Subject: Steering servo for our 1/10 scale cars

Hello,

We run a group of tracks with our own fleet of 1/10 scale racing cars, and our technicians keep it running. We want a low-profile digital steering servo, about 3,000 a year. Steering decides lap times, so this can be a premium product. But we pay for the repairs: whatever wears or burns out inside must be replaceable with hand drivers and no soldering.

At 7.4 V we need 1.87 N·m at stall and 60 degrees in 0.06 s without load. It must hold 0.35 N·m for as long as the car runs. It needs at least 60 degrees each way, with end stops of its own, and less than 1 degree of free play at the output with the motor held. Our horns are 20 mm long. A saver in the linkage keeps crash loads below the stall torque.

The bay takes a body of 42 x 22 mm. Nothing may exceed 60 mm over the mounting tabs or 38 mm in height, output included. M3 screws hold it on a 10 x 49 mm pattern, in some cars through the usual rubber grommets. The output is a standard 25-tooth spline, 5.92 mm across, with an M3 horn screw. It lies on the long centreline, 10.3 mm from the middle of the pattern. The cars are balanced for a 62 g servo.

The lead must unplug, and we keep our present one. Its round plug needs a bore of 6.7 mm at the mouth, 7.3 mm deep, with two low key ribs and 0.6 mm square pins. The two supply pins are 2.9 mm apart and 0.8 mm below centre; the signal pin is 1.55 mm above centre. The lead is flat, 4 x 1.3 mm, and in some cars it runs back under the servo.

Supply is 6.0 to 7.4 V, 8.4 V from a full pack, and the command is a 1 to 2 ms pulse. Expect grit, carpet dust and splashes; we need no water rating.

Regards,
Fleet workshop

# The design

**What the steering asks of the shaft**

Sixty degrees in 0.06 s is 167 rpm. On a 20 mm horn, 1.87 N·m is a side pull of 1.87 / 0.020 = 94 N, acting near the spline's tip. The saver caps the load there, so stall is the design case. The body may be 42 x 22 mm. I take 41 x 21, which leaves 0.5 mm all round in the bay.

**A motor that fits beside the gears**

The motor reverses all the time, so I want little inertia: a coreless brushed motor, 16 mm in diameter and 14 mm long, 25,800 rpm at 7.4 V. A brushless motor would save the brushes, but it needs a third half-bridge and rotor sensing on a board only 17.5 mm wide. The brushes will wear, so the motor must come out easily.

It stands upright at the end away from the output. Lying down it would take 16 mm of height instead of 14 and need a right-angle mesh.

The motor gives 19 mN·m at 7 A. Its winding has 1.06 ohm; bridge, fuse and shunt bring the circuit to about 1.12 ohm, so 7.4 V drives 6.6 A and 18 mN·m. The controller limits the current to the same 6.6 A, so a full pack can't overload the gears.

**154 to 1 in an 18 mm room**

25,800 / 167 is 154. Three meshes would need 5.4:1 each. With a 10-tooth pinion of module 0.5, the last wheel would have 54 teeth and a 27 mm pitch circle, wider than the bay. Four meshes fit: 12:52, 13:53, 14:36 and 10:34, which make 154:1. At an assumed efficiency of 0.68, the output gets 18 mN·m x 154 x 0.68 = 1.88 N·m.

Two fixed pins carry the three compound gears. The first and third share the centre pin. The second turns on a rear pin only 0.4 mm off the motor's axis, so that pin stands on a hood over the motor pinion, and the second wheel is a bell that reaches down round the hood. The stack is 8.2 mm high from the first wheel to the top of the third, with 0.3 mm between overlapping wheels.

**Teeth that survive a stall**

The last mesh carries 1.87 / 0.0085 = 220 N, or 234 N along the line of action. On a 3.8 mm face with 0.66 mm equivalent radius, the flanks see 0.418 x √(234 x 210,000 / (3.8 x 0.66)) = 1,850 MPa. Hardened 16MnCr5 at 60 HRC bears about 2,400 MPa. The teeth's roots see 410 MPa at most and bear 600. An aluminium output gear would save grams, but even with its softer contact it would see about 1,300 MPa, more than twice the yield of 7075. So the output gear is steel, and I accept the weight.

The motor pinion carries 18 mN·m / 1.8 mm = 10 N and is brass. On a 0.8 mm face its flanks see about 780 MPa, over twice the yield of C360, so it must become hardened steel, with its press fit worked out anew.

**Holding the output in little height**

Two ball bearings carry the shaft: a 6 x 12 x 3 in the top cover and a 5 x 13 x 4 below. Under the teeth, the lower one would cost its full width. Instead it sits 2.7 mm deep inside the wheel, round a boss on the deck.

The bearings' middles are 6.8 mm apart. At the worst directions the upper carries (94 x 12.4 + 234 x 1.2) / 6.8 = 213 N against a static rating of 295 N. The lower carries (94 + 234) x 5.6 / 6.8 = 270 N against 432 N.

A lug on the gear meets two blocks in the top cover at 95 degrees each way.

**Knowing the angle without play**

A 220-degree potentiometer sits under the deck, with its shaft passing up through the boss into the output gear. Driving it from another gear would add that mesh's backlash to the reading. A small acetal coupler with crushed ribs grips the shaft's blade. Two ribbed pegs stop the sensor's body from turning, and a steel strap with a rubber pad presses it against the deck.

**A case that carries heat and bearings**

Three pieces of 6061-T6 are milled and anodised. A plastic case would be lighter, but it would hold the heat in and creep under the bearing seats. Die casting would need tools, and the seats would still have to be machined; at 3,000 a year I mill from the block. Most inside corners are R2.1 so that a 4 mm cutter can pass round them. The motor's bore is only 0.03 mm larger than the can, which lets the heat out.

Gears are turned and hobbed, and the steel ones case-hardened. The pinions' bores are reamed before hardening, so they run with 0.03 mm of play on the pins. The socket and the coupler are moulded, since their ribs and slots suit a tool.

**Plug, board and wires**

The plug's pin rows leave 1.75 mm between them, so a 1.6 mm board slides between the socket's pins and is soldered there. The socket lies in the lower seam, and its ears take the push and pull of the plug. A channel 10.2 mm wide and 1.5 mm deep runs along the underside for the lead.

The motor's two wires run in troughs in the bottom cover, which end under the can's edge; the sensor's three pass a notch in the board. Both sets end in keyed plugs, and no wire crosses a moving joint.

**Keeping grit out**

O-rings seal the shaft, the top cover and the socket, and a silicone gasket seals the lower seam. The gasket is 0.5 mm thick in a 0.4 mm gap.

**Building and mending it**

Motor, sensor and board go in from below, then the bottom cover. From above go the pins, the first and second gears, the output gear, the third gear and the top cover.

For a new motor, both covers, the third gear and the second gear come off; two screws then free it downward past the board. The sensor comes out after the board. Spare motors carry their pinions, motors and sensors carry their leads and plugs, and board and socket are one spare.

**Check against the brief**

The model that follows has none of the changes asked for here. The motor's winding and pinion, the gear pins and the answer on mass hold up its release.

- Stall torque: 1.88 N·m calculated, to be tested. The margin is under 1%, and another 0.1 ohm in the circuit would cost about 8%. The assumed efficiency must be measured before the winding is chosen.
- Speed: 0.06 s at the motor's own no-load speed. There is nothing in hand for the gears' drag or for starting from rest, so a move from standstill takes longer: missed. The motor needs a faster winding, with its current limits raised in proportion to keep the torque; how much is to be worked out and tested, and it brings the stall current nearer the fuse's 8 A.
- Holding: 1.4 A gives 3.8 mN·m x 154 x 0.68 = 0.40 N·m against 0.35. The 1.4² x 1.06 = 2.1 W of heat in the closed case is to be worked out and tested. After a second at stall the controller drops to this current, and it shuts off at 80 °C, which would leave the car without steering.
- Travel: met, 95 degrees each way against 60. At stall a stop takes 1.87 / 0.0067 = 280 N on 1.1 x 1.6 mm: 160 MPa, where 6061-T6 yields at 276. A hit at full speed is to be worked out and tested.
- Free play: estimated at 0.7 degrees, to be tested. It comes mostly from the reamed bores and unground teeth.
- Size: met, at 41 x 21 mm (limit 42 x 22), 54.4 mm over the tabs (60) and 34.1 mm high (38).
- Mounting, spline, plug and lead: met, with 4.5 mm slotted holes at 10 x 49 mm for the grommets, the 5.92 mm spline 10.3 mm off the middle, a 6.7 mm bore 7.3 mm deep and 0.2 mm over the lead.
- Mass: missed. I estimate 68 g against 62 g, because of the steel output gear and bearings sized for the stall load. Pockets in the top cover win back only part. Can the cars be rebalanced for 6 g more? If not, the case must lose 6 / 2.7 = 2.2 cm³ of aluminium, at some cost in stiffness; whether its walls, threads, seats and seals can spare that much is still to be checked.
- Supply and pulse: provided for in the circuit; to be tested with the firmware.
- Repair: partly met. Motor, sensor, board and gears come out with a hexagon and a cross driver, though the motor screws lie under the gears, which makes that job longer. Bearings and bushes are pressed in, so they are exchanged together with the output gear or the top cover. Worn gear pins need a puller and a press: missed there. They must become a slide fit in the deck, whose free play is to be worked out. As drawn, worn pins call for a spare middle case with both pins pressed in, which costs a milled part and a full rebuild each time. Whether a used coupler still grips a new sensor without play is to be tested, and so is whether a used sensor's crushed pegs still hold it firmly in a new case.
- Grit and splashes: to be tested.
- Price: not costed.

design.py (build123d, millimetres) builds the pieces and their assembly, and ends with product, the parts list, where each made piece names the folder of its shop programs. Its other words: bodies: what moves as one, the first standing still; joins: how the copies of a body hold; joints: a tree, each at 0 in the pose drawn; stops: copies that meet at the end of a range; couples: gears, screws, belts and cables; cables: drawn only; order: each copy with the way it comes from, and how far; show: about six seconds of the product at work; stands: false if it is held, hung or bolted down; mounted: what a wall, door or bench holds; yearly: how many are made in a year; spec: the ratings, loads, sizes and flows of such a product; drives: what moves each axis. Part 1 of 2:

FILE: design.py
"""Low-profile digital steering servo for 1/10 scale cars: 41 x 21 x 30, 25-tooth spline, 1.87 N m at 7.4 V."""
import math

from build123d import *


# ---------------------------------------------------------------- case, outside
WIDTH, LENGTH, CORNER_R = 21, 41, 2
LOWER_SEAM, UPPER_SEAM, TOP_Z = 7.2, 25.4, 29.3
EDGE_CHAMFER, SEAM_BREAK, LEAD_IN = 1.1, 0.12, 0.3
FIELD_W, FIELD_END, FIELD_Z, FIELD_R, FIELD_CHAMFER = 16.4, 14, 30, 2, 0.35
RING_D, RING_Z, RING_CHAMFER = 11.2, 30.3, 0.15
SCREW_X, SCREW_Y = 8.2, 18.2
RELIEF_X, RELIEF_Y, RELIEF_R = 5.9, 16, 2.1
TOP_SEAT_Z, BOTTOM_SEAT_Z = 27.6, 1.6
TAB_Z, TAB_T, TAB_ROOT_R = 20.3, 2.2, 0.2
TAB_SPAN = 54.4
MOUNT_X, MOUNT_Y, MOUNT_D, MOUNT_SLOT = 10, 49, 4.5, 2.6  # standard-size servo mounting pattern, for M3 screws
ARCH_W, ARCH_DEPTH = 10.2, 1.7
CHANNEL_H = 1.5  # the lead folds into it; it runs the whole length
FACET_H, FACET_BACK = 1.1, 0.3
LABEL_W, LABEL_L, LABEL_Y, LABEL_R, LABEL_T = 14.4, 13.8, 3.7, 1, 0.2

# ---------------------------------------------------------------- screws
HEAD_D, HEAD_H, HEAD_R, HEAD_HEX, HEAD_SINK = 3.7, 1.4, 0.4, 1.5, 1.9
CASE_THREAD, CASE_PITCH, CASE_CLEAR = 2, 0.4, 2.2
TOP_SCREW_L, BOTTOM_SCREW_L = 6, 10
CASE_TAP_DEPTH, CASE_DRILL_DEPTH = 5.2, 6
SMALL_THREAD, SMALL_PITCH, SMALL_CLEAR, SMALL_SCREW_L = 1.6, 0.35, 1.8, 4
SINK_D, SUNK_HEAD_D, SUNK_HEAD_H = 3.6, 3, 1  # ISO 15065 countersink for the ISO 7046 head
PAN_HEAD_D, PAN_HEAD_H = 3.2, 1.3
SMALL_TAP_DEPTH, SMALL_DRILL_DEPTH = 3.6, 4.2

# ---------------------------------------------------------------- gear train
# Module, teeth, profile shift; 20 degree involute, 154 : 1 in four meshes
MOTOR_PINION, FIRST_WHEEL = (0.3, 12, 0.35), (0.3, 52, -0.35)
FIRST_PINION, SECOND_WHEEL = (0.3, 13, 0.35), (0.3, 53, 0)
SECOND_PINION, THIRD_WHEEL = (0.4, 14, 0.3), (0.4, 36, -0.3)
THIRD_PINION, OUTPUT_WHEEL = (0.5, 10, 0.4), (0.5, 34, -0.4)
BACKLASH = 0.015  # off each tooth
STUB_GRIP = 0.015  # a pinion's toothed stub is this much larger than the hole in its wheel
# All gears but the motor's pinion are case-hardened to 60 HRC. From the second wheel to the output, a stall puts 1470, 1640
# and 1850 MPa on the flanks (2400 bearable) and at most 410 MPa on the roots (600 bearable, reversing); the rated torque, 850 MPa on the last flanks.


def centres(pinion, wheel):
    return pinion[0] * (pinion[1] + wheel[1]) / 2


OUTPUT_Y = -10.3
CENTRE_Y = OUTPUT_Y + centres(THIRD_PINION, OUTPUT_WHEEL)
REAR_Y = CENTRE_Y + centres(SECOND_PINION, THIRD_WHEEL)
MOTOR_Y = CENTRE_Y + centres(MOTOR_PINION, FIRST_WHEEL)

# The stack, from the floor of the first gear's well upward. Float and rock take up to 0.26 of each gap
WELL_Z, GEAR_GAP, END_PLAY, NOSE_L = 17.4, 0.3, 0.1, 0.2
FIRST_FACE, SECOND_FACE, OUTPUT_FACE, THIRD_FACE = 0.8, 1, 3.8, 1.7
FIRST_Z = WELL_Z + 0.2
SECOND_Z = FIRST_Z + FIRST_FACE + GEAR_GAP
OUTPUT_Z = SECOND_Z + SECOND_FACE + GEAR_GAP
THIRD_Z = OUTPUT_Z + OUTPUT_FACE + GEAR_GAP
STACK_TOP = THIRD_Z + THIRD_FACE
FIRST_STUB, NOSE_D = 0.9, 3.1  # the first pinion stands on its stub and carries the third on its nose
FIRST_PINION_Z = FIRST_Z + FIRST_FACE - FIRST_STUB
HOOD_D, HOOD_Z = 6.8, 21.8  # carries the rear pin over the motor pinion
BELL_IN, BELL_OUT, BELL_WEB = 7.2, 8.8, 1.7  # the second wheel is a bell over the hood
MOTOR_PINION_Z, MOTOR_PINION_L = 16.8, 1.7  # flush with the shaft's tip, on which the press stops
# Each pin is pressed into the deck up to its collar, which is the thrust face for its gear. With these plays the output rocks 0.7 degrees
PIN_BORE, PIN_PLAY, PIN_GRIP, PIN_TOP, PIN_PILOT, PIN_SUMP = 2, 0.03, 0.01, 28.6, 1.9, 0.5
COLLAR_D, COLLAR_T, COLLAR_SEAT_D, CENTRE_FOOT, REAR_FOOT = 3.2, 0.4, 3.4, 2.5, 2
CENTRE_SEAT_Z, WEB_Z = FIRST_PINION_Z - COLLAR_T, HOOD_Z + COLLAR_T
BUSH_SEAT, BUSH_GRIP, BUSH_L, BUSH_FLANGE_D, BUSH_FLANGE_T, BUSH_FLOOR = 3.5, 0.02, 2, 4.7, 0.4, 29

# ---------------------------------------------------------------- output shaft
SPLINE_TEETH, SPLINE_D, SPLINE_ROOT, SPLINE_LAND, SPLINE_FLOOR = 25, 5.92, 5.3, 0.16, 0.1  # 25T servo spline
SPLINE_Z, TIP_Z, TIP_D, TIP_CHAMFER = 30.3, 34.1, 4.9, 0.65
NECK_D, NECK_W, NECK_CHAMFER = 5.2, 0.4, 0.15  # the spline's cutter runs out into it
HORN_THREAD, HORN_PITCH, HORN_SINK = 3, 0.5, 3.7  # M3 horn screw
HORN_TAP_DEPTH, HORN_DRILL_DEPTH = 5.5, 6.5
UPPER_BEARING, LOWER_BEARING = (6, 12, 3), (5, 13, 4)  # MR126 and 695: bore, outside, width
# A stall against a 20 mm horn puts 213 N on the upper bearing (static rating 295 N) and 270 N on the lower (432 N).
RING_GRIP, RING_SLIP = 0.01, 0.01  # the outer rings are pressed into N7 seats, the inner rings slide on
SHOULDER_D, BOSS_SHOULDER_D, UPPER_RELIEF_D, LOWER_RELIEF_D, RING_RELIEF = 6.7, 6.6, 10.6, 11.5, 0.2
UPPER_BEARING_Z, LOWER_BEARING_Z = STACK_TOP + RING_RELIEF, SECOND_Z
SHOULDER_Z = UPPER_BEARING_Z - END_PLAY  # so that the case screws never load the balls
SKIRT_D, SKIRT_L = 15, OUTPUT_Z - LOWER_BEARING_Z  # carries the lower bearing's seat on below the teeth
RECESS_DEPTH = LOWER_BEARING[2] - SKIRT_L  # of that seat in the wheel
BOSS_Z = OUTPUT_Z + RECESS_DEPTH - END_PLAY
SHAFT_HOLE = 6.2
SHAFT_CORD, SHAFT_SEAL_D, SHAFT_SEAL_Z = 0.6, 7, 29.8
TRAVEL = 95  # degrees each way
LUG_R, LUG_TOP, LUG_FLANK, LUG_ROOT_R = 7.5, 25.7, 1.7, 2.1  # the stop lug on the wheel's face; its flanks meet the cover flat
STOP_Y = OUTPUT_Y + LUG_FLANK
# The coupler is pressed into a pocket in the shaft; the sensor's blade crushes its four ribs, so that it turns without play
KEY_W, KEY_L, KEY_TOP = 3.2, 5, 25.5
COUPLER_H, COUPLER_WALL, COUPLER_GRIP, CRUSH_X, CRUSH_R, CRUSH = 2.5, 0.75, 0.06, 0.75, 0.25, 0.04

# ---------------------------------------------------------------- case, inside
ROOM_W, DECK_Z, WELL_D = 18, 18.3, 16.4
CASE_CORD, REBATE_W, REBATE_DEPTH = 0.6, 18.9, 0.75
SPIGOT_W, SPIGOT_Z = 17.96, THIRD_Z
COVER_ROOM_W, COVER_ROOM_R, BEARING_WAY = 16.2, 0.8, 12.8
CEILING_Z = STACK_TOP + END_PLAY + BUSH_FLANGE_T
HOLLOW_X, HOLLOW_Y, HOLLOW_W, HOLLOW_L, HOLLOW_Z = 5.1, 4.7, 4.8, 16.4, 29.1  # pockets under the field
CROSS_Y, CROSS_L, CROSS_W = (CENTRE_Y + REAR_Y) / 2, 10, 4.6  # a pocket between the bushes
TAIL_Y, TAIL_L, TAIL_W, TAIL_Z = 15.4, 10, 3.6, 28.4  # and one behind them
MOTOR_BORE, MOTOR_FACE_Z, PINION_ROOM_D, PINION_ROOM_Z = 16, 16.6, 4.8, 18.7
BAY_FRONT, BAY_BACK, BAY_R = -12.6, 5.5, 2.1
SHELF_X, SHELF_Y = 4.8, 0.2  # the shelves to which the board is screwed begin here
VAULT_FRONT, VAULT_BACK, VAULT_Z = -8.3, -1.3, 16  # room over the bay for the sensor's lead
TRAY_W, TRAY_END, FLOOR_Z = 17.8, 18.8, 2.3  # the room in the bottom cover
TROUGH_X, TROUGH_Y, TROUGH_W, TROUGH_L, TROUGH_Z = 7.3, 0.8, 2.7, 23, 0.9  # ways for the wires
GASKET_GAP, GASKET_EYE_D, LAND_NOSE_W = 0.4, 4, 11.2
GASKET_T, GASKET_BAND, GASKET_PLAY, GASKET_TAIL, LAND_W, LAND_FRONT = 0.5, 0.8, 0.05, 0.9, 19, -15.9
FILM_W, FILM_L, FILM_Y, FILM_T = 11, 26, 3.5, 0.1

# ---------------------------------------------------------------- motor, sensor, socket, board
MOTOR_D, MOTOR_L, MOTOR_CAP, MOTOR_PCD, MOTOR_TAP = 15.97, 14, 2, 12, 3
MOTOR_SHAFT, KNURL_D = 2, 2.03  # the shaft is knurled under the pinion
CUP_D, CUP_WALL, CUP_TOP, CUP_L, CUP_HUB, AIR_GAP = 13.2, 0.5, -3.8, 7.4, 0.8, 0.2  # the self-supporting winding
TAG_W, TAG_T, TAG_H = 1.2, 0.3, 1.2  # solder tags of motor and sensor
POT_W, POT_H, POT_R, POT_PLAY, POT_SHAFT, POT_WAY, BLADE_T, BLADE_L = 9.5, 3.2, 2.2, 0.2, 2.8, 3, 1.5, 2.6
PEG_D, PEG_CORE, PEG_GRIP, PEG_L, PEG_X, PEG_Y = 2, 1.8, 0.04, 1.5, 3.1, -3.1  # two pegs, whose ribs are crushed in the deck, locate and clock the sensor
POT_Z = MOTOR_FACE_Z - POT_H
PAD_W, PAD_L, PAD_T, PAD_R, PAD_SQUEEZE = 8, 5, 1, 0.5, 0.2  # rubber of 50 Shore A: it presses the sensor on the deck with some 50 N
BAY_Z = POT_Z - PAD_T + PAD_SQUEEZE
POT_TAG_PITCH, POT_TAG_Y = 2.2, OUTPUT_Y + 3.9
STRAP_X, STRAP_END_R, STRAP_W, STRAP_T = 6.5, 1.9, 5.6, 1
SOCKET_D, SOCKET_BORE, SOCKET_PROUD = 8.4, 6.7, 0.3
RIB_W, RIB_H, RIB_X, RIB_START = 0.9, 0.4, 1.55, 1.5
SOCKET_L, SOCKET_DEPTH, SOCKET_FILLET, DRAFT, SADDLE_D = 8.5, 7.3, 0.3, 0.5, 8.6
RECESS_Y = -LENGTH / 2 + ARCH_DEPTH
SOCKET_Y = RECESS_Y - SOCKET_PROUD
EAR_START, EAR_T, EAR_SPAN, EAR_H, EAR_PLAY = 4.1, 1.6, 13, 2, 0.2  # ears that key the socket into the seam
EAR_Y = SOCKET_Y + EAR_START + EAR_T / 2
SOCKET_CORD, GLAND_D, GLAND_W, GLAND_Y = 1, 9.9, 1.4, RECESS_Y + 1.6
POST, POST_PITCH = 0.6, 2.9
POST_L, POST_DEPTH, SIGNAL_SETBACK = 7, 4.4, 1  # the supply pins mate before the signal pin
BOARD_W, BOARD_T, BOARD_Z, BOARD_BACK, BOARD_R, BOARD_NOTCH_D = 17.5, 1.6, 6.7, 4.5, 1, 17
BOARD_FRONT = SOCKET_Y + SOCKET_L + 0.1
BOARD_PLAY = 0.15  # under the signal pin, for the board's thickness: solder fills it
BOARD_TOP = BOARD_Z + BOARD_T
BOARD_SCREW_X, BOARD_SCREW_Y = 6.6, 2
LEAD_X, LEAD_NOTCH_X, LEAD_NOTCH_L, LEAD_NOTCH_R = -8.5, -8.1, 3, 0.5  # the sensor's lead passes the board's edge
# Headers under the board: size along x and y, height, height with the plug in; their places; the pitch of their wires
MOTOR_HEADER, MOTOR_HEADER_AT, MOTOR_WIRE_PITCH = (6.6, 4.8, 1.2, 2.6), (0, -4.6), 2.2
SENSOR_HEADER, SENSOR_HEADER_AT, POT_WIRE_PITCH = (2.1, 4.6, 1.6, 2.3), (-5.85, POT_TAG_Y), 0.8
HEADER_WALL, PLUG_GRIP, PLUG_KEY = 0.4, 0.02, 0.5  # a plug lacks one corner, so that it fits one way only
MOTOR_WIRE, POT_WIRE = 1.1, 0.4

CASE_SCREWS = [(sx * SCREW_X, sy * SCREW_Y) for sy in (-1, 1) for sx in (-1, 1)]
MOUNT_HOLES = [(sx * MOUNT_X / 2, sy * MOUNT_Y / 2) for sy in (-1, 1) for sx in (-1, 1)]
MOTOR_SCREWS = [(s * MOTOR_PCD / 2, MOTOR_Y) for s in (-1, 1)]
STRAP_SCREWS = [(s * STRAP_X, OUTPUT_Y) for s in (-1, 1)]
BOARD_SCREWS = [(s * BOARD_SCREW_X, BOARD_SCREW_Y) for s in (-1, 1)]
PEGS = [(s * PEG_X, OUTPUT_Y + PEG_Y) for s in (-1, 1)]
GEAR_PINS = [(CENTRE_Y, CENTRE_FOOT, CENTRE_SEAT_Z), (REAR_Y, REAR_FOOT, HOOD_Z)]  # place, length in the deck, seat of its collar
POSTS = [  # ground, supply, signal: x, depth of the tip in the socket, z
    (-POST_PITCH / 2, POST_DEPTH, BOARD_Z - POST / 2),
    (POST_PITCH / 2, POST_DEPTH, BOARD_Z - POST / 2),
    (0, POST_DEPTH + SIGNAL_SETBACK, BOARD_TOP + BOARD_PLAY + POST / 2),
]
MOTOR_TAGS = [-TROUGH_X, TROUGH_X]
POT_TAGS = [k * POT_TAG_PITCH for k in (-1, 0, 1)]
UP = (Align.CENTER, Align.CENTER, Align.MIN)
DOWN = (Align.CENTER, Align.CENTER, Align.MAX)


def level(z):
    return Plane.XY.offset(z)


def across(y):
    """A plane square to the case's length; a positive extrusion runs toward the socket end."""
    return Plane.XZ.offset(-y)


def polar(r, degrees):
    return r * math.cos(math.radians(degrees)), r * math.sin(math.radians(degrees))


def face_at(shape, z):
    """The largest level face at z."""
    return shape.faces().filter_by(Plane.XY).filter_by(lambda f: abs(f.center().Z - z) < 1e-4).sort_by(SortBy.AREA)[-1]


def rim_at(shape, z):
    return face_at(shape, z).outer_wire().edges()


def turned(profile):
    """A solid of revolution about z from (radius, z) corners."""
    with BuildPart(mode=Mode.PRIVATE) as solid:
        with BuildSketch(Plane.XZ):
            Polygon(*profile, align=None)
        revolve(axis=Axis.Z)
    return solid.part


def tapped_hole(d, pitch, tap_depth, drill_depth, sink=0.0):
    """A blind tapped hole that runs down from z = 0, with its drill's point."""
    core = (d - pitch) / 2
    mouth = [(sink / 2, 0), (d / 2, (d - sink) / 2)] if sink else [(d / 2, 0)]
    return turned([(0, 0), *mouth, (d / 2, -tap_depth), (core, -tap_depth), (core, -drill_depth), (0, -drill_depth - core / math.tan(math.radians(59)))])


def lead_in(d, size=LEAD_IN, angle=90):
    """The countersunk mouth of a hole of diameter d that runs down from z = 0."""
    depth = size / math.tan(math.radians(angle / 2))
    return turned([(0, 0), (d / 2 + size, 0), (d / 2, -depth), (0, -depth)])


def slot_lead_in(length, width, size=LEAD_IN):
    """The 45 degree mouth of a slot along x that runs up from z = 0."""
    with BuildPart(mode=Mode.PRIVATE) as mouth:
        with BuildSketch():
            SlotOverall(length + 2 * size, width + 2 * size)
        extrude(amount=size, taper=45)
    return mouth.part


# ---------------------------------------------------------------- gear teeth
def tip_d(gear):
    module, teeth, shift = gear
    return module * (teeth + 2 + 2 * shift)


def root_d(gear):
    module, teeth, shift = gear
    return module * (teeth - 2.5 + 2 * shift)


def stub_d(gear):
    """Where a pinion goes into its wheel, its tips are turned down to this, which leaves a shoulder."""
    return round(tip_d(gear) - 2 * gear[0], 1)


def tooth_corners(gear, outside=None, root=None, thinning=BACKLASH):
    """One involute flank from root to tip, as (radius, degrees from the tooth's middle)."""
    module, teeth, shift = gear
    pressure = math.radians(20)
    base, top, foot = module * teeth / 2 * math.cos(pressure), (outside or tip_d(gear)) / 2, (root or root_d(gear)) / 2
    thick = module * (math.pi / 2 + 2 * shift * math.tan(pressure)) - thinning

    def half(r):
        roll = math.acos(min(base / r, 1))
        return math.degrees(thick / (module * teeth) + math.tan(pressure) - pressure - math.tan(roll) + roll)

    start = base if base > foot + 0.02 else foot
    radii = [foot] * (start > foot) + [start + (top - start) * k for k in (0, 0.15, 0.4, 0.7, 1)]
    return [(r, half(r)) for r in radii]


def toothed(gear):
    """The outline of a spur gear, with a tooth on +x."""
    flank, pitch = tooth_corners(gear), 360 / gear[1]
    (foot, wide), (top, narrow) = flank[0], flank[-1]
    with BuildSketch(mode=Mode.PRIVATE) as outline:
        with BuildLine():
            for at in (k * pitch for k in range(gear[1])):
                for side in (-1, 1):
                    points = [polar(r, at + side * half) for r, half in flank]
                    if len(points) > 5:
                        Line(points[0], points[1])
                    Spline(*points[-5:])
                ThreePointArc(polar(top, at - narrow), polar(top, at), polar(top, at + narrow))
                ThreePointArc(polar(foot, at + wide), polar(foot, at + pitch / 2), polar(foot, at + pitch - wide))
        make_face()
    return outline.sketch


def stub_hole(pinion):
    """Corners of the toothed hole in a wheel that takes this pinion's stub."""
    flank = tooth_corners(pinion, outside=stub_d(pinion) - STUB_GRIP, root=root_d(pinion) + pinion[0], thinning=BACKLASH + STUB_GRIP)
    flank = [flank[0], *flank[-3:]]
    tooth = [(r, -half) for r, half in flank] + [(flank[-1][0], 0)] + flank[::-1]
    return [polar(r, k * 360 / pinion[1] + half) for k in range(pinion[1]) for r, half in tooth]


def meshed(turn, gear, mate, toward):
    """The angle at which mate, which lies from gear at the bearing toward, meshes with gear standing at turn."""
    return (toward + 180 + 180 / mate[1] + (toward - turn) * gear[1] / mate[1]) % 360


OUTPUT_TURN = -90  # mid travel: the stop lug points to the socket end
THIRD_TURN = meshed(OUTPUT_TURN, OUTPUT_WHEEL, THIRD_PINION, 90)
SECOND_TURN = meshed(THIRD_TURN, THIRD_WHEEL, SECOND_PINION, 90)
FIRST_TURN = meshed(SECOND_TURN, SECOND_WHEEL, FIRST_PINION, -90)
ROTOR_TURN = meshed(FIRST_TURN, FIRST_WHEEL, MOTOR_PINION, 90)


# ---------------------------------------------------------------- outlines that pieces share
def case_outline(length=LENGTH):
    with BuildSketch(mode=Mode.PRIVATE) as outline:
        RectangleRounded(WIDTH, length, CORNER_R)
    return outline.sketch


def oval(width):
    """The gear room's shape: round about the output, and alike at the far end."""
    with BuildSketch(mode=Mode.PRIVATE) as outline:
        SlotCenterToCenter(-2 * OUTPUT_Y, width, rotation=90)
    return outline.sketch


def panel(width, front, back, radius):
    with BuildSketch(mode=Mode.PRIVATE) as outline:
        with Locations((0, (front + back) / 2)):
            RectangleRounded(width, back - front, radius)
    return outline.sketch


def round_ended(width, square_end, round_end, radius):
    """A strip along y with a half circle at one end and two corners of the radius at the other."""
    centre = round_end - math.copysign(width / 2, round_end - square_end)
    with BuildSketch(mode=Mode.PRIVATE) as outline:
        with BuildLine():
            Polyline((-width / 2, centre), (-width / 2, square_end), (width / 2, square_end), (width / 2, centre))
            ThreePointArc((width / 2, centre), (0, round_end), (-width / 2, centre))
        make_face()
        if radius:
            fillet(outline.vertices().filter_by(lambda v: abs(v.Y - square_end) < 1e-4), radius)
    return outline.sketch


def corner_reliefs():
    """Room for the heads of the case screws."""
    size = 4 * RELIEF_R
    with BuildSketch(mode=Mode.PRIVATE) as outline:
        with GridLocations(2 * RELIEF_X + size, 2 * RELIEF_Y + size, 2, 2):
            RectangleRounded(size, size, RELIEF_R)
    return outline.sketch


def ear_slot():
    with BuildSketch(mode=Mode.PRIVATE) as outline:
        with Locations((0, EAR_Y)):
            SlotCenterToCenter(EAR_SPAN, EAR_T + EAR_PLAY)
    return outline.sketch


def sensor_pocket():
    side = POT_W + POT_PLAY
    return panel(side, OUTPUT_Y - side / 2, OUTPUT_Y + side / 2, BAY_R)


def bay_outline():
    """The room over the board, with the way in for the sensor at its front; the two shelves stay at its back."""
    with BuildSketch(mode=Mode.PRIVATE) as outline:
        add(panel(TRAY_W, BAY_FRONT, SHELF_Y, BAY_R))
        add(panel(2 * SHELF_X, VAULT_FRONT, MOTOR_Y, BAY_R))
        add(sensor_pocket())
    return outline.sketch


def tab_outline():
    with BuildSketch(mode=Mode.PRIVATE) as outline:
        add(case_outline(TAB_SPAN))
        with Locations(*MOUNT_HOLES):
            Circle(MOUNT_D / 2, mode=Mode.SUBTRACT)
        with GridLocations(MOUNT_X, TAB_SPAN, 2, 2):
            Rectangle(MOUNT_SLOT, TAB_SPAN - MOUNT_Y, mode=Mode.SUBTRACT)
    return outline.sketch


def tray_outline():
    with BuildSketch(mode=Mode.PRIVATE) as outline:
        add(round_ended(TRAY_W, BAY_FRONT, TRAY_END, BAY_R))
        add(sensor_pocket())
    return outline.sketch


def land_outline():
    """The face on which the bottom cover seats; the gasket lies round it."""
    with BuildSketch(mode=Mode.PRIVATE) as outline:
        add(round_ended(LAND_W, LAND_FRONT, TRAY_END + (LAND_W - TRAY_W) / 2, 1))
        with Locations((0, -LENGTH / 2)):
            Rectangle(LAND_NOSE_W, LENGTH / 2)
        fillet(outline.vertices().filter_by(lambda v: abs(v.Y - LAND_FRONT) < 1e-4 and abs(abs(v.X) - LAND_NOSE_W / 2) < 1e-4), BAY_R)
    return outline.sketch


def cover_room():
    """Room for the third wheel, the second pinion and the stop lug's swing; the two blocks that stay are the stops."""
    with BuildSketch(mode=Mode.PRIVATE) as outline:
        add(round_ended(COVER_ROOM_W, STOP_Y + 1, OUTPUT_Y - COVER_ROOM_W / 2, 0))
        with Locations((0, STOP_Y)):
            Rectangle(WIDTH, WIDTH, align=(Align.CENTER, Align.MIN), mode=Mode.SUBTRACT)
        fillet(outline.vertices().group_by(Axis.Y)[-1], COVER_ROOM_R)
        with Locations((0, OUTPUT_Y)):
            Circle(BEARING_WAY / 2)
        with Locations((0, (CENTRE_Y - OUTPUT_Y) / 2)):
            SlotCenterToCenter(-OUTPUT_Y - CENTRE_Y, COVER_ROOM_W, rotation=90)
    return outline.sketch


def slot_pair(x, y, length, width):
    with BuildSketch(mode=Mode.PRIVATE) as outline:
        with Locations((-x, y), (x, y)):
            SlotOverall(length, width, rotation=90)
    return outline.sketch


def cross_slot(y, length, width):
    with BuildSketch(mode=Mode.PRIVATE) as outline:
        with Locations((0, y)):
            SlotOverall(length, width)
    return outline.sketch


def socket_way():
    """What both halves of the case leave free for the socket: the arch, the saddle and the O-ring's groove."""
    with BuildPart(mode=Mode.PRIVATE) as way:
        with BuildSketch(across(RECESS_Y)):
            with Locations((0, LOWER_SEAM)):
                Circle(ARCH_W / 2)
                Rectangle(ARCH_W, LOWER_SEAM, align=(Align.CENTER, Align.MAX))
        extrude(amount=ARCH_DEPTH)
        with BuildSketch(across(BAY_FRONT)):
            with Locations((0, LOWER_SEAM)):
                Circle(SADDLE_D / 2)
        extrude(amount=BAY_FRONT - RECESS_Y)
        with BuildSketch(across(GLAND_Y)):
            with Locations((0, LOWER_SEAM)):
                Circle(GLAND_D / 2)
        extrude(amount=GLAND_W / 2, both=True)
    return way.part


# ---------------------------------------------------------------- the case
def tab_roots():
    """The blend of each end wall into the top of its tab."""
    with BuildPart(mode=Mode.PRIVATE) as blend:
        with BuildSketch(across(0)):
            with Locations((WIDTH / 2, TAB_Z + TAB_T)):
                Rectangle(2 * TAB_ROOT_R, TAB_ROOT_R, align=(Align.CENTER, Align.MIN))
            with Locations((WIDTH / 2 + TAB_ROOT_R, TAB_Z + TAB_T + TAB_ROOT_R)):
                Circle(TAB_ROOT_R, mode=Mode.SUBTRACT)
        sweep(path=(level(TAB_Z + TAB_T) * case_outline()).wire())
        Box(WIDTH - 2 * SEAM_BREAK, TAB_SPAN, UPPER_SEAM, align=UP, mode=Mode.INTERSECT)
    return blend.part


def make_middle_case():
    """Gear room above the deck; motor bore, sensor pocket and board bay below it."""
    with BuildPart() as case:
        extrude(level(TAB_Z) * tab_outline(), TAB_T, dir=(0, 0, 1))
        chamfer(rim_at(case, TAB_Z + TAB_T), SEAM_BREAK)
        extrude(level(LOWER_SEAM) * case_outline(), UPPER_SEAM - LOWER_SEAM)
        chamfer(rim_at(case, UPPER_SEAM) + rim_at(case, LOWER_SEAM), SEAM_BREAK)
        add(tab_roots())

        # gear room, with the rebate for the case O-ring
        extrude(level(DECK_Z) * oval(ROOM_W), UPPER_SEAM - DECK_Z, mode=Mode.SUBTRACT)
        extrude(level(UPPER_SEAM - REBATE_DEPTH) * oval(REBATE_W), REBATE_DEPTH, mode=Mode.SUBTRACT)
        chamfer(face_at(case, UPPER_SEAM).inner_wires()[0].edges(), LEAD_IN)
        seat = (LOWER_BEARING[0] - RING_SLIP) / 2
        with Locations((0, OUTPUT_Y)):
            add(turned([(0, DECK_Z), (BOSS_SHOULDER_D / 2, DECK_Z), (BOSS_SHOULDER_D / 2, LOWER_BEARING_Z), (seat, LOWER_BEARING_Z), (seat, BOSS_Z - LEAD_IN), (seat - LEAD_IN, BOSS_Z), (0, BOSS_Z)]))
        with Locations((0, REAR_Y, DECK_Z)):
            Cylinder(HOOD_D / 2, HOOD_Z - DECK_Z, align=UP)
        with Locations((0, CENTRE_Y, WELL_Z)):
            Cylinder(WELL_D / 2, UPPER_SEAM - WELL_Z, align=UP, mode=Mode.SUBTRACT)
        with Locations((0, CENTRE_Y, CENTRE_SEAT_Z)):
            Cylinder(COLLAR_SEAT_D / 2, COLLAR_T, align=UP, mode=Mode.SUBTRACT)
        for y, foot, mouth in GEAR_PINS:
            with Locations((0, y, mouth)):
                add(turned([(0, 0), (PIN_BORE / 2 + LEAD_IN, 0), (PIN_BORE / 2, -LEAD_IN), (PIN_BORE / 2, -foot), (PIN_PILOT / 2, -foot), (PIN_PILOT / 2, -foot - PIN_SUMP), (0, -foot - PIN_SUMP)]), mode=Mode.SUBTRACT)

        # motor bore and its two screws
        with Locations((0, MOTOR_Y, LOWER_SEAM)):
            Cylinder(MOTOR_BORE / 2, MOTOR_FACE_Z - LOWER_SEAM, align=UP, mode=Mode.SUBTRACT)
            Cylinder(PINION_ROOM_D / 2, PINION_ROOM_Z - LOWER_SEAM, align=UP, mode=Mode.SUBTRACT)
            add(lead_in(MOTOR_BORE), rotation=(180, 0, 0), mode=Mode.SUBTRACT)
        with Locations(*[(x, y, DECK_Z) for x, y in MOTOR_SCREWS]):
            CounterSinkHole(SMALL_CLEAR / 2, SINK_D / 2, DECK_Z - MOTOR_FACE_Z, 90)

        # board bay with its shelves, sensor pocket with the holes for its pegs, socket seat
        extrude(level(LOWER_SEAM) * panel(TRAY_W, BAY_FRONT, BAY_BACK, BAY_R), BOARD_TOP - LOWER_SEAM, mode=Mode.SUBTRACT)
        extrude(level(LOWER_SEAM) * bay_outline(), BAY_Z - LOWER_SEAM, dir=(0, 0, 1), mode=Mode.SUBTRACT)
        extrude(level(BAY_Z) * panel(TRAY_W, VAULT_FRONT, VAULT_BACK, BAY_R), VAULT_Z - BAY_Z, mode=Mode.SUBTRACT)
        extrude(level(BAY_Z) * sensor_pocket(), MOTOR_FACE_Z - BAY_Z, mode=Mode.SUBTRACT)
        with Locations(*[(x, y, MOTOR_FACE_Z) for x, y in PEGS]):
            Cylinder(PEG_D / 2, DECK_Z - MOTOR_FACE_Z, align=UP, mode=Mode.SUBTRACT)
            add(lead_in(PEG_D, angle=118), rotation=(180, 0, 0), mode=Mode.SUBTRACT)
        with Locations((0, OUTPUT_Y, BAY_Z)):
            Cylinder(POT_WAY / 2, BOSS_Z - BAY_Z, align=UP, mode=Mode.SUBTRACT)
        add(socket_way(), mode=Mode.SUBTRACT)
        extrude(level(LOWER_SEAM) * ear_slot(), (EAR_H + EAR_PLAY) / 2, mode=Mode.SUBTRACT)

        # tapped holes
        hole = tapped_hole(CASE_THREAD, CASE_PITCH, CASE_TAP_DEPTH, CASE_DRILL_DEPTH)
        with Locations(*[(x, y, UPPER_SEAM) for x, y in CASE_SCREWS]):
            add(hole, mode=Mode.SUBTRACT)
        with Locations(*[(x, y, LOWER_SEAM) for x, y in CASE_SCREWS]):
            add(hole, rotation=(180, 0, 0), mode=Mode.SUBTRACT)
        hole = tapped_hole(SMALL_THREAD, SMALL_PITCH, SMALL_TAP_DEPTH, SMALL_DRILL_DEPTH)
        with Locations(*[(x, y, BAY_Z) for x, y in STRAP_SCREWS], *[(x, y, BOARD_TOP) for x, y in BOARD_SCREWS]):
            add(hole, rotation=(180, 0, 0), mode=Mode.SUBTRACT)
    return case.part


def field_outline():
    return round_ended(FIELD_W, FIELD_END, OUTPUT_Y - FIELD_W / 2, FIELD_R)


def make_top_cover():
    """Carries the upper bearing, the pin bushes and the two stops; its spigot and the two gear pins locate it."""
    with BuildPart() as cover:
        extrude(level(UPPER_SEAM) * case_outline(), TOP_Z - UPPER_SEAM)
        chamfer(rim_at(cover, TOP_Z), EDGE_CHAMFER)
        chamfer(rim_at(cover, UPPER_SEAM), SEAM_BREAK)
        extrude(level(TOP_Z) * field_outline(), FIELD_Z - TOP_Z, dir=(0, 0, 1))
        chamfer(rim_at(cover, FIELD_Z), FIELD_CHAMFER)
        with Locations((0, OUTPUT_Y, FIELD_Z)):
            Cylinder(RING_D / 2, RING_Z - FIELD_Z, align=UP)
        chamfer(rim_at(cover, RING_Z), RING_CHAMFER)
        extrude(level(TOP_SEAT_Z) * corner_reliefs(), TOP_Z - TOP_SEAT_Z, mode=Mode.SUBTRACT)
        with Locations(*[(x, y, TOP_SEAT_Z) for x, y in CASE_SCREWS]):
            Hole(CASE_CLEAR / 2)

        extrude(level(SPIGOT_Z) * oval(SPIGOT_W), UPPER_SEAM - SPIGOT_Z)
        chamfer(rim_at(cover, SPIGOT_Z), LEAD_IN)
        extrude(level(SPIGOT_Z) * cover_room(), CEILING_Z - SPIGOT_Z, dir=(0, 0, 1), mode=Mode.SUBTRACT)
        extrude(level(CEILING_Z) * slot_pair(HOLLOW_X, HOLLOW_Y, HOLLOW_L, HOLLOW_W), HOLLOW_Z - CEILING_Z, mode=Mode.SUBTRACT)
        extrude(level(CEILING_Z) * cross_slot(CROSS_Y, CROSS_L, CROSS_W), HOLLOW_Z - CEILING_Z, mode=Mode.SUBTRACT)
        extrude(level(CEILING_Z) * cross_slot(TAIL_Y, TAIL_L, TAIL_W), TAIL_Z - CEILING_Z, mode=Mode.SUBTRACT)
        seat, shoulder = (UPPER_BEARING[1] - RING_GRIP) / 2, UPPER_BEARING_Z + UPPER_BEARING[2]
        with Locations((0, OUTPUT_Y)):
            add(turned([(0, CEILING_Z), (seat + LEAD_IN, CEILING_Z), (seat, CEILING_Z + LEAD_IN), (seat, shoulder), (UPPER_RELIEF_D / 2, shoulder),
                        (UPPER_RELIEF_D / 2, shoulder + RING_RELIEF), (SHAFT_SEAL_D / 2, shoulder + RING_RELIEF), (SHAFT_SEAL_D / 2, SHAFT_SEAL_Z),
                        (SHAFT_HOLE / 2, SHAFT_SEAL_Z), (SHAFT_HOLE / 2, RING_Z), (0, RING_Z)]), mode=Mode.SUBTRACT)
        with Locations(*[(0, y, CEILING_Z) for y, _, _ in GEAR_PINS]):
            Cylinder(BUSH_SEAT / 2, BUSH_FLOOR - CEILING_Z, align=UP, mode=Mode.SUBTRACT)
            add(lead_in(BUSH_SEAT), rotation=(180, 0, 0), mode=Mode.SUBTRACT)
    return cover.part


def make_bottom_cover():
    """A tray for the board and the motor's end, with the cable channel under it."""
    with BuildPart() as cover:
        extrude(case_outline(), LOWER_SEAM)
        chamfer(rim_at(cover, 0), EDGE_CHAMFER)
        extrude(corner_reliefs(), BOTTOM_SEAT_Z, mode=Mode.SUBTRACT)
        with BuildSketch(Plane.YZ):
            Polygon((LENGTH / 2, 0), (LENGTH / 2, CHANNEL_H), (RECESS_Y + FACET_BACK, CHANNEL_H), (RECESS_Y, CHANNEL_H + FACET_H), (RECESS_Y, 0), align=None)
        extrude(amount=ARCH_W / 2, both=True, mode=Mode.SUBTRACT)
        with Locations(*CASE_SCREWS):
            Hole(CASE_CLEAR / 2)

        with BuildSketch(level(LOWER_SEAM - GASKET_GAP)):  # the gasket's rebate, and its way to the socket's O-ring
            add(case_outline())
            add(land_outline(), mode=Mode.SUBTRACT)
            with Locations((0, GLAND_Y)):
                Rectangle(2 * SCREW_X, GLAND_W)
        extrude(amount=GASKET_GAP, mode=Mode.SUBTRACT)
        extrude(level(FLOOR_Z) * tray_outline(), LOWER_SEAM - FLOOR_Z, dir=(0, 0, 1), mode=Mode.SUBTRACT)
        extrude(level(TROUGH_Z) * slot_pair(TROUGH_X, TROUGH_Y, TROUGH_L, TROUGH_W), FLOOR_Z - TROUGH_Z, mode=Mode.SUBTRACT)
        add(socket_way(), mode=Mode.SUBTRACT)
        extrude(level(LOWER_SEAM) * ear_slot(), -(EAR_H + EAR_PLAY) / 2, mode=Mode.SUBTRACT)
    return cover.part


def make_label():
    with BuildPart() as label:
        with BuildSketch():
            RectangleRounded(LABEL_W, LABEL_L, LABEL_R)
        extrude(amount=LABEL_T)
    return label.part


def make_insulating_film():
    with BuildPart() as film:
        with BuildSketch():
            RectangleRounded(FILM_W, FILM_L, LABEL_R)
        extrude(amount=FILM_T)
    return film.part


def make_bottom_gasket():
    """A band round the land with an eye at each screw; its two tails meet the socket's O-ring. Drawn unsqueezed."""
    inner, end = LAND_W + 2 * GASKET_PLAY, TRAY_END - TRAY_W / 2
    with BuildPart() as gasket:
        with BuildSketch():
            add(round_ended(inner + 2 * GASKET_BAND, -SCREW_Y, end + inner / 2 + GASKET_BAND, 0))
            add(round_ended(inner, -LENGTH, end + inner / 2, 0), mode=Mode.SUBTRACT)
            with Locations(*CASE_SCREWS):
                Circle(GASKET_EYE_D / 2)
            with Locations(*[(s * (GLAND_D / 2 + SCREW_X) / 2, GLAND_Y) for s in (-1, 1)]):
                Rectangle(SCREW_X - GLAND_D / 2, GASKET_TAIL)
            with Locations(*CASE_SCREWS):
                Circle(CASE_CLEAR / 2, mode=Mode.SUBTRACT)
        extrude(amount=GASKET_T, dir=(0, 0, 1))
    return gasket.part


# ---------------------------------------------------------------- the gears
def spline_groove(k):
    """Corners of the k-th vee of the spline, carried a little past the tips; a tooth lies on +x."""
    pitch, depth = 360 / SPLINE_TEETH, (SPLINE_D - SPLINE_ROOT) / 2
    floor, mouth = math.degrees(SPLINE_FLOOR / SPLINE_ROOT), pitch / 2 - math.degrees(SPLINE_LAND / SPLINE_D)
    flank = [(SPLINE_ROOT / 2, floor), (SPLINE_ROOT / 2 + 1.1 * depth, floor + 1.1 * (mouth - floor))]
    return [polar(r, (k + 0.5) * pitch + half) for r, half in [(r, -half) for r, half in flank[::-1]] + flank]


def key_slot():
    with BuildSketch(mode=Mode.PRIVATE) as slot:
        SlotOverall(KEY_L, KEY_W)
    return slot.sketch


def lug_outline():
    """The shaft's shoulder with the stop lug on +x; at either end of the travel one flank lies square to the case's length."""
    with BuildSketch(mode=Mode.PRIVATE) as outline:
        Circle(LUG_R)
        for s in (-1, 1):
            with Locations(Rot(0, 0, s * (90 - TRAVEL)) * Pos(LUG_R, s * (LUG_FLANK - LUG_R))):
                Rectangle(2 * LUG_R, 2 * LUG_R, mode=Mode.INTERSECT)
        Circle(SHOULDER_D / 2)
        fillet(outline.vertices().filter_by(lambda v: 0 < v.X < SHOULDER_D / 2 and abs(v.Y) > 1), LUG_ROOT_R)
    return outline.sketch


def make_output_gear():
    """Wheel, stop lug, shaft and spline in one; z = 0 is the underside of the teeth."""
    shoulder, start, tip = SHOULDER_Z - OUTPUT_Z, SPLINE_Z - OUTPUT_Z, TIP_Z - OUTPUT_Z
    seat, recess, depth = (UPPER_BEARING[0] - RING_SLIP) / 2, LOWER_BEARING[1] - RING_GRIP, RECESS_DEPTH
    neck = start - NECK_W
    with BuildPart() as gear:
        extrude(toothed(OUTPUT_WHEEL), OUTPUT_FACE, dir=(0, 0, 1))
        Cylinder(SKIRT_D / 2, SKIRT_L, align=DOWN)
        extrude(level(OUTPUT_FACE) * lug_outline(), LUG_TOP - OUTPUT_Z - OUTPUT_FACE, dir=(0, 0, 1))
        add(turned([(0, OUTPUT_FACE), (SHOULDER_D / 2, OUTPUT_FACE), (SHOULDER_D / 2, shoulder), (seat, shoulder), (seat, neck - NECK_CHAMFER), (seat - NECK_CHAMFER, neck),
                    (NECK_D / 2, neck), (NECK_D / 2, start), (SPLINE_D / 2, start), (SPLINE_D / 2, tip - TIP_CHAMFER), (TIP_D / 2, tip), (0, tip)]))
        with BuildSketch(level(start)):
            for k in range(SPLINE_TEETH):
                Polygon(*spline_groove(k), align=None)
        extrude(amount=tip - start, mode=Mode.SUBTRACT)
        with Locations((0, 0, tip)):
            add(tapped_hole(HORN_THREAD, HORN_PITCH, HORN_TAP_DEPTH, HORN_DRILL_DEPTH, HORN_SINK), mode=Mode.SUBTRACT)
        add(turned([(0, -SKIRT_L), (recess / 2 + LEAD_IN, -SKIRT_L), (recess / 2, LEAD_IN - SKIRT_L), (recess / 2, depth), (LOWER_RELIEF_D / 2, depth),
                    (LOWER_RELIEF_D / 2, depth + RING_RELIEF), (0, depth + RING_RELIEF)]), mode=Mode.SUBTRACT)
        extrude(key_slot(), KEY_TOP - OUTPUT_Z, mode=Mode.SUBTRACT)
        with Locations((0, 0, depth + RING_RELIEF)):
            add(slot_lead_in(KEY_L, KEY_W), mode=Mode.SUBTRACT)
    return gear.part


def coupler_outside():
    with BuildPart(mode=Mode.PRIVATE) as body:
        with BuildSketch():
            SlotOverall(KEY_L + COUPLER_GRIP, KEY_W + COUPLER_GRIP)
        extrude(amount=COUPLER_H)
        chamfer(rim_at(body, COUPLER_H), LEAD_IN)
    return body.part


def coupler_slot():
    """The blade's room between the ribs; its mouth at z = 0 leads the blade onto them."""
    length, width, crest = KEY_L - 2 * COUPLER_WALL, KEY_W - 2 * COUPLER_WALL, BLADE_T / 2 - CRUSH
    with BuildPart(mode=Mode.PRIVATE) as slot:
        with BuildSketch():
            SlotOverall(length, width)
            with GridLocations(2 * CRUSH_X, 2 * (crest + CRUSH_R), 2, 2):
                Circle(CRUSH_R, mode=Mode.SUBTRACT)
        extrude(amount=COUPLER_H)
        add(slot_lead_in(length - 2 * CRUSH_R, width - 2 * CRUSH_R, CRUSH_R + LEAD_IN))
    return slot.part


def make_sensor_coupler():
    with BuildPart() as coupler:
        add(coupler_outside())
        add(coupler_slot(), mode=Mode.SUBTRACT)
    return coupler.part


def pinion(gear, length, stub, nose=0):
    """Over the first stub millimetres the tips are turned down to go into the wheel; a nose at the other end has no teeth."""
    with BuildPart() as part:
        extrude(toothed(gear), length - nose, dir=(0, 0, 1))
        if stub:
            neck = stub_d(gear) / 2
            add(turned([(neck - LEAD_IN, 0), (neck, LEAD_IN), (neck, stub), (tip_d(gear), stub), (tip_d(gear), 0)]), mode=Mode.SUBTRACT)
        if nose:
            Cylinder(NOSE_D / 2, length, align=UP)
        Hole(PIN_BORE / 2)
    return part.part


def stub_mouth(mate):
    """A wheel's hole is countersunk to this on the side from which its pinion comes."""
    return stub_d(mate) + 0.1


def stub_lead_in(mate):
    return lead_in(stub_mouth(mate) - 2, 1)


def wheel(gear, face, mate):
    with BuildPart() as part:
        with BuildSketch():
            add(toothed(gear))
            Polygon(*stub_hole(mate), align=None, mode=Mode.SUBTRACT)
        extrude(amount=face, dir=(0, 0, 1))
        with Locations((0, 0, face)):
            add(stub_lead_in(mate), mode=Mode.SUBTRACT)
    return part.part


FIRST_PINION_L = OUTPUT_Z - FIRST_PINION_Z
SECOND_PINION_L = STACK_TOP - WEB_Z
THIRD_PINION_L = STACK_TOP - OUTPUT_Z
BELL_DEPTH = WEB_Z - SECOND_Z


def make_motor_pinion():
    with BuildPart() as part:
        add(pinion(MOTOR_PINION, MOTOR_PINION_L, 0))
        add(lead_in(MOTOR_SHAFT), rotation=(180, 0, 0), mode=Mode.SUBTRACT)
    return part.part


def make_first_pinion():
    return pinion(FIRST_PINION, FIRST_PINION_L, FIRST_STUB, NOSE_L)


def make_second_pinion():
    return pinion(SECOND_PINION, SECOND_PINION_L, BELL_WEB)


def make_third_pinion():
    return pinion(THIRD_PINION, THIRD_PINION_L, THIRD_FACE)

def make_first_wheel():
    return wheel(FIRST_WHEEL, FIRST_FACE, FIRST_PINION)


def make_second_wheel():
    with BuildPart() as bell:
        extrude(toothed(SECOND_WHEEL), SECOND_FACE, dir=(0, 0, 1))
        Cylinder(BELL_OUT / 2, BELL_DEPTH + BELL_WEB, align=UP)
        Cylinder(BELL_IN / 2, BELL_DEPTH, align=UP, mode=Mode.SUBTRACT)
        with BuildSketch(level(BELL_DEPTH)):
            Polygon(*stub_hole(SECOND_PINION), align=None)
        extrude(amount=BELL_WEB, mode=Mode.SUBTRACT)
        with Locations((0, 0, BELL_DEPTH + BELL_WEB)):
            add(stub_lead_in(SECOND_PINION), mode=Mode.SUBTRACT)
    return bell.part


def make_third_wheel():
    return wheel(THIRD_WHEEL, THIRD_FACE, THIRD_PINION)


def gear_pin(foot, seat):
    """z = 0 is the underside of the collar."""
    with BuildPart() as pin:
        Cylinder((PIN_BORE + PIN_GRIP) / 2, foot, align=DOWN)
        Cylinder(COLLAR_D / 2, COLLAR_T, align=UP)
        Cylinder((PIN_BORE - PIN_PLAY) / 2, PIN_TOP - seat, align=UP)
        chamfer(rim_at(pin, -foot) + rim_at(pin, PIN_TOP - seat), LEAD_IN)
    return pin.part


def make_centre_pin():
    return gear_pin(CENTRE_FOOT, CENTRE_SEAT_Z)


def make_rear_pin():
    return gear_pin(REAR_FOOT, HOOD_Z)


def make_pin_bush():
    """Its flange is the thrust face for the gear below; z = 0 is that face."""
    shank, top = (BUSH_SEAT + BUSH_GRIP) / 2, BUSH_FLANGE_T + BUSH_L
    with BuildPart() as bush:
        add(turned([(PIN_BORE / 2 + LEAD_IN, 0), (BUSH_FLANGE_D / 2, 0), (BUSH_FLANGE_D / 2, BUSH_FLANGE_T), (shank, BUSH_FLANGE_T),
                    (shank, top - LEAD_IN), (shank - LEAD_IN, top), (PIN_BORE / 2, top), (PIN_BORE / 2, LEAD_IN)]))
    return bush.part


def make_inner_ring(bearing):
    bore, outside, width = bearing
    with BuildPart() as ring:
        Cylinder((bore + 0.27 * (outside - bore)) / 2, width, align=UP)
        Hole(bore / 2)
        chamfer(ring.edges().filter_by(GeomType.CIRCLE).group_by(SortBy.RADIUS)[0], 0.1)
    return ring.part


def make_outer_ring(bearing):
    """Drawn as one solid with the balls and their cage"""
    bore, outside, width = bearing
    with BuildPart() as ring:
        Cylinder(outside / 2, width, align=UP)
        chamfer(ring.edges().filter_by(GeomType.CIRCLE), 0.1)
        Hole((bore + 0.28 * (outside - bore)) / 2)
        with Locations((0, 0, 0), (0, 0, width)):
            Cylinder((bore + 0.75 * (outside - bore)) / 2, 0.3, mode=Mode.SUBTRACT)
    return ring.part


# ---------------------------------------------------------------- motor, sensor, socket, board
def motor_cup(gap=0.0):
    """The winding and its hub, which turn between the magnet and the can; with a gap, their room."""
    outer, inner, foot = CUP_D / 2 + gap, CUP_D / 2 - CUP_WALL - gap, CUP_TOP - CUP_L
    return turned([(0, foot - gap), (outer, foot - gap), (outer, CUP_TOP + gap), (inner, CUP_TOP + gap), (inner, foot + CUP_HUB + gap), (0, foot + CUP_HUB + gap)])


def make_motor():
    """z = 0 is the front face; the brush cap and the two tags are at the bottom, where the shaft's end lies open for the press's anvil."""
    with BuildPart() as can:
        Cylinder(MOTOR_D / 2, MOTOR_L - MOTOR_CAP, align=DOWN)
        chamfer(rim_at(can, 0), LEAD_IN)
        with Locations((0, 0, MOTOR_CAP - MOTOR_L)):
            Cylinder(MOTOR_D / 2 - 0.2, MOTOR_CAP, align=DOWN)
        with Locations(*[(x, 0, -MOTOR_L) for x in MOTOR_TAGS]):
            Box(TAG_T, TAG_W, TAG_H, align=DOWN)
        Hole(MOTOR_SHAFT / 2 + 0.04)
        add(motor_cup(AIR_GAP), mode=Mode.SUBTRACT)
        with Locations(*[(x, 0) for x, _ in MOTOR_SCREWS]):
            Hole(SMALL_THREAD / 2, MOTOR_TAP)
    return can.part


def make_motor_rotor():
    """The knurl is drawn as a plain land of its outer size"""
    tip = MOTOR_PINION_Z + MOTOR_PINION_L - MOTOR_FACE_Z
    with BuildPart() as shaft:
        with Locations((0, 0, tip)):
            Cylinder(MOTOR_SHAFT / 2, tip + MOTOR_L - 0.2, align=DOWN)
            Cylinder(KNURL_D / 2, MOTOR_PINION_L, align=DOWN)
        chamfer(rim_at(shaft, tip), LEAD_IN)
        add(motor_cup())
    return shaft.part


def ribbed_peg():
    crest = (PEG_D + PEG_GRIP) / 2
    with BuildPart(mode=Mode.PRIVATE) as peg:
        Cylinder(PEG_CORE / 2, PEG_L, align=UP)
        with PolarLocations(crest - CRUSH_R, 3, 90):
            Cylinder(CRUSH_R, PEG_L, align=UP)
        add(turned([(crest + LEAD_IN, PEG_L - 2 * LEAD_IN), (crest + LEAD_IN, PEG_L), (crest - LEAD_IN, PEG_L)]), mode=Mode.SUBTRACT)
    return peg.part


def make_potentiometer():
    """z = 0 is its back, from which the three tags hang."""
    with BuildPart() as body:
        with BuildSketch():
            RectangleRounded(POT_W, POT_W, POT_R)
        extrude(amount=POT_H)
        chamfer(rim_at(body, POT_H), LEAD_IN)
        with Locations(*[(x, PEG_Y, POT_H) for x, _ in PEGS]):
            add(ribbed_peg())
        with Locations((0, 0, 0.6)):
            Cylinder(POT_SHAFT / 2 + 0.02, POT_H, align=UP, mode=Mode.SUBTRACT)
        with Locations(*[(x, POT_TAG_Y - OUTPUT_Y) for x in POT_TAGS]):
            Box(TAG_W, TAG_T, TAG_H, align=DOWN)
    return body.part


def make_potentiometer_shaft():
    top, flat = KEY_TOP - POT_Z - GEAR_GAP, BLADE_T / 2
    with BuildPart() as shaft:
        with Locations((0, 0, top)):
            Cylinder(POT_SHAFT / 2, top - 0.6, align=DOWN)
        chamfer(rim_at(shaft, top), LEAD_IN)
        with BuildSketch(Plane.YZ):
            Polygon((flat, top - BLADE_L), (POT_SHAFT, top - BLADE_L), (POT_SHAFT, top), (flat - LEAD_IN, top), (flat, top - LEAD_IN), align=None)
            mirror(about=Plane.YZ)
        extrude(amount=POT_SHAFT, both=True, mode=Mode.SUBTRACT)
    return shaft.part


def strap_outline():
    slope = math.degrees(math.asin((STRAP_W / 2 - STRAP_END_R) / STRAP_X))
    waist, (dx, dy) = polar(STRAP_W / 2, 90 - slope), polar(STRAP_END_R, 90 - slope)
    with BuildSketch(mode=Mode.PRIVATE) as outline:
        with BuildLine():
            for s in (-1, 1):
                ThreePointArc((-waist[0], s * waist[1]), (0, s * STRAP_W / 2), (waist[0], s * waist[1]))
                ThreePointArc((s * (STRAP_X + dx), dy), (s * (STRAP_X + STRAP_END_R), 0), (s * (STRAP_X + dx), -dy))
                for t in (-1, 1):
                    Line((s * waist[0], t * waist[1]), (s * (STRAP_X + dx), t * dy))
        make_face()
    return outline.sketch


def make_sensor_retainer():
    with BuildPart() as strap:
        extrude(strap_outline(), STRAP_T, dir=(0, 0, 1))
        with Locations(*[(x, 0) for x, _ in STRAP_SCREWS]):
            Hole(SMALL_CLEAR / 2)
    return strap.part


def make_sensor_pad():
    """Drawn unsqueezed."""
    with BuildPart() as pad:
        with BuildSketch():
            RectangleRounded(PAD_W, PAD_L, PAD_R)
        extrude(amount=PAD_T)
    return pad.part


def socket_bore():
    """The mouth is at y = 0."""
    taper = math.tan(math.radians(DRAFT))
    with BuildPart(mode=Mode.PRIVATE) as bore:
        add(turned([(0, 0), (SOCKET_BORE / 2, 0), (SOCKET_BORE / 2 - SOCKET_DEPTH * taper, SOCKET_DEPTH), (0, SOCKET_DEPTH)]), rotation=(-90, 0, 0))
        fillet(bore.edges().filter_by(GeomType.CIRCLE).sort_by(Axis.Y)[-1], SOCKET_FILLET)
        with BuildSketch(across(RIB_START)):
            with Locations(*[(s * RIB_X, RIB_H - math.sqrt((SOCKET_BORE / 2) ** 2 - RIB_X**2)) for s in (-1, 1)]):
                Rectangle(RIB_W, 2 * RIB_W, align=(Align.CENTER, Align.MAX))
        extrude(amount=RIB_START - SOCKET_DEPTH, taper=-DRAFT, mode=Mode.SUBTRACT)
    return bore.part


def socket_outside():
    taper, r = math.tan(math.radians(DRAFT)), SOCKET_D / 2
    with BuildPart(mode=Mode.PRIVATE) as body:
        add(turned([(0, 0), (r - EAR_START * taper, 0), (r, EAR_START), (r - (SOCKET_L - EAR_START) * taper, SOCKET_L), (0, SOCKET_L)]), rotation=(-90, 0, 0))
        with Locations((0, EAR_START + EAR_T / 2)):
            Box(EAR_SPAN, EAR_T, EAR_H)
    return body.part


def make_socket():
    with BuildPart() as socket:
        add(socket_outside())
        add(socket_bore(), mode=Mode.SUBTRACT)
        with Locations(*[(x, SOCKET_L, z - LOWER_SEAM) for x, _, z in POSTS]):
            Box(POST, SOCKET_L, POST, mode=Mode.SUBTRACT)
    return socket.part


def make_socket_pin():
    with BuildPart() as post:
        Box(POST, POST_L, POST, align=(Align.CENTER, Align.MIN, Align.CENTER))
    return post.part


def board_outline():
    with BuildSketch(mode=Mode.PRIVATE) as outline:
        add(panel(BOARD_W, BOARD_FRONT, BOARD_BACK, BOARD_R))
        with Locations((0, MOTOR_Y)):
            Circle(BOARD_NOTCH_D / 2, mode=Mode.SUBTRACT)
        with Locations((LEAD_NOTCH_X, POT_TAG_Y)):
            RectangleRounded(LEAD_NOTCH_L, LEAD_NOTCH_L, LEAD_NOTCH_R, align=(Align.MAX, Align.CENTER), mode=Mode.SUBTRACT)
    return outline.sketch


def make_control_board():
    with BuildPart() as board:
        extrude(board_outline(), BOARD_T)
        with Locations(*BOARD_SCREWS):
            Hole(SMALL_CLEAR / 2)
    return board.part


def plug_outline(size, grip=0.0):
    with BuildSketch(mode=Mode.PRIVATE) as outline:
        Rectangle(size[0] - 2 * HEADER_WALL + grip, size[1] - 2 * HEADER_WALL + grip)
        chamfer(outline.vertices().group_by(Axis.Y)[0].sort_by(Axis.X)[0], PLUG_KEY)
    return outline.sketch


def make_header(size):
    """It hangs from the board at z = 0; the contacts are left out"""
    with BuildPart() as header:
        Box(*size[:3], align=DOWN)
        extrude(level(-HEADER_WALL) * plug_outline(size), size[2], dir=(0, 0, -1), mode=Mode.SUBTRACT)
    return header.part


def make_plug(size):
    with BuildPart() as plug:
        extrude(level(-HEADER_WALL) * plug_outline(size, PLUG_GRIP), size[3] - HEADER_WALL, dir=(0, 0, -1))
        chamfer(rim_at(plug, -HEADER_WALL), LEAD_IN)
    return plug.part


# ---------------------------------------------------------------- seals and screws
def make_o_ring(bore, cord):
    with BuildPart() as ring:
        Torus((bore + cord) / 2, cord / 2)
    return ring.part


def make_case_o_ring():
    """As it lies round the top cover's spigot, unsqueezed."""
    width = (SPIGOT_W + REBATE_W) / 2
    with BuildPart() as ring:
        with BuildSketch(across(0)):
            with Locations((width / 2, 0)):
                Circle(CASE_CORD / 2)
        sweep(path=oval(width).wire())
    return ring.part


def shank(d, pitch, length):
    return turned([(0, 0), (d / 2, 0), (d / 2, 0.6 * pitch - length), (d / 2 - 0.6 * pitch, -length), (0, -length)])


def make_case_screw(length):
    with BuildPart() as screw:
        Cylinder(HEAD_D / 2, HEAD_H, align=UP)
        fillet(rim_at(screw, HEAD_H), HEAD_R)
        with BuildSketch(level(HEAD_H)):
            RegularPolygon(HEAD_HEX / 2, 6, major_radius=False)
        extrude(amount=-0.7 * HEAD_H, mode=Mode.SUBTRACT)
        with Locations((0, 0, HEAD_H)):
            add(lead_in(HEAD_SINK - 2 * LEAD_IN), mode=Mode.SUBTRACT)
        add(shank(CASE_THREAD, CASE_PITCH, length))
    return screw.part


def cross_recess(z):
    with BuildSketch(level(z), mode=Mode.PRIVATE) as cross:
        Rectangle(1.6, 0.4)
        Rectangle(0.4, 1.6)
    return cross.sketch


def make_motor_screw():
    with BuildPart() as screw:
        add(shank(SMALL_THREAD, SMALL_PITCH, SMALL_SCREW_L))
        add(turned([(0, 0), (SUNK_HEAD_D / 2, 0), (SUNK_HEAD_D / 2, (SUNK_HEAD_D - SINK_D) / 2), (SMALL_THREAD / 2, -SUNK_HEAD_H), (0, -SUNK_HEAD_H)]))
        extrude(cross_recess(0), -0.7, mode=Mode.SUBTRACT)
    return screw.part


def make_pan_screw():
    with BuildPart() as screw:
        Cylinder(PAN_HEAD_D / 2, PAN_HEAD_H, align=UP)
        fillet(rim_at(screw, PAN_HEAD_H), 0.6)
        extrude(cross_recess(PAN_HEAD_H), -0.8, mode=Mode.SUBTRACT)
        add(shank(SMALL_THREAD, SMALL_PITCH, SMALL_SCREW_L))
    return screw.part


if __name__ == "__main__":
    top_screw, bottom_screw = make_case_screw(TOP_SCREW_L), make_case_screw(BOTTOM_SCREW_L)
    motor_screw, retainer_screw, board_screw = make_motor_screw(), make_pan_screw(), make_pan_screw()
    bush, post = make_pin_bush(), make_socket_pin()
    assembly = Compound(children=[
        Location((0, 0, 0)) * make_middle_case(),  # Middle case-1
        Location((0, 0, 0)) * make_top_cover(),  # Top cover-1
        Location((0, 0, 0)) * make_bottom_cover(),  # Bottom cover-1
        *[Location((x, y, TOP_SEAT_Z)) * top_screw for x, y in CASE_SCREWS],  # Top screw
        *[Location((x, y, BOTTOM_SEAT_Z), (180, 0, 0)) * bottom_screw for x, y in CASE_SCREWS],  # Bottom screw
        Location((0, LABEL_Y, FIELD_Z)) * make_label(),  # Label-1
        Location((0, 0, UPPER_SEAM - REBATE_DEPTH / 2)) * make_case_o_ring(),  # Case O-ring-1
        Location((0, 0, LOWER_SEAM - GASKET_GAP)) * make_bottom_gasket(),  # Bottom gasket-1
        Location((0, FILM_Y, FLOOR_Z)) * make_insulating_film(),  # Insulating film-1
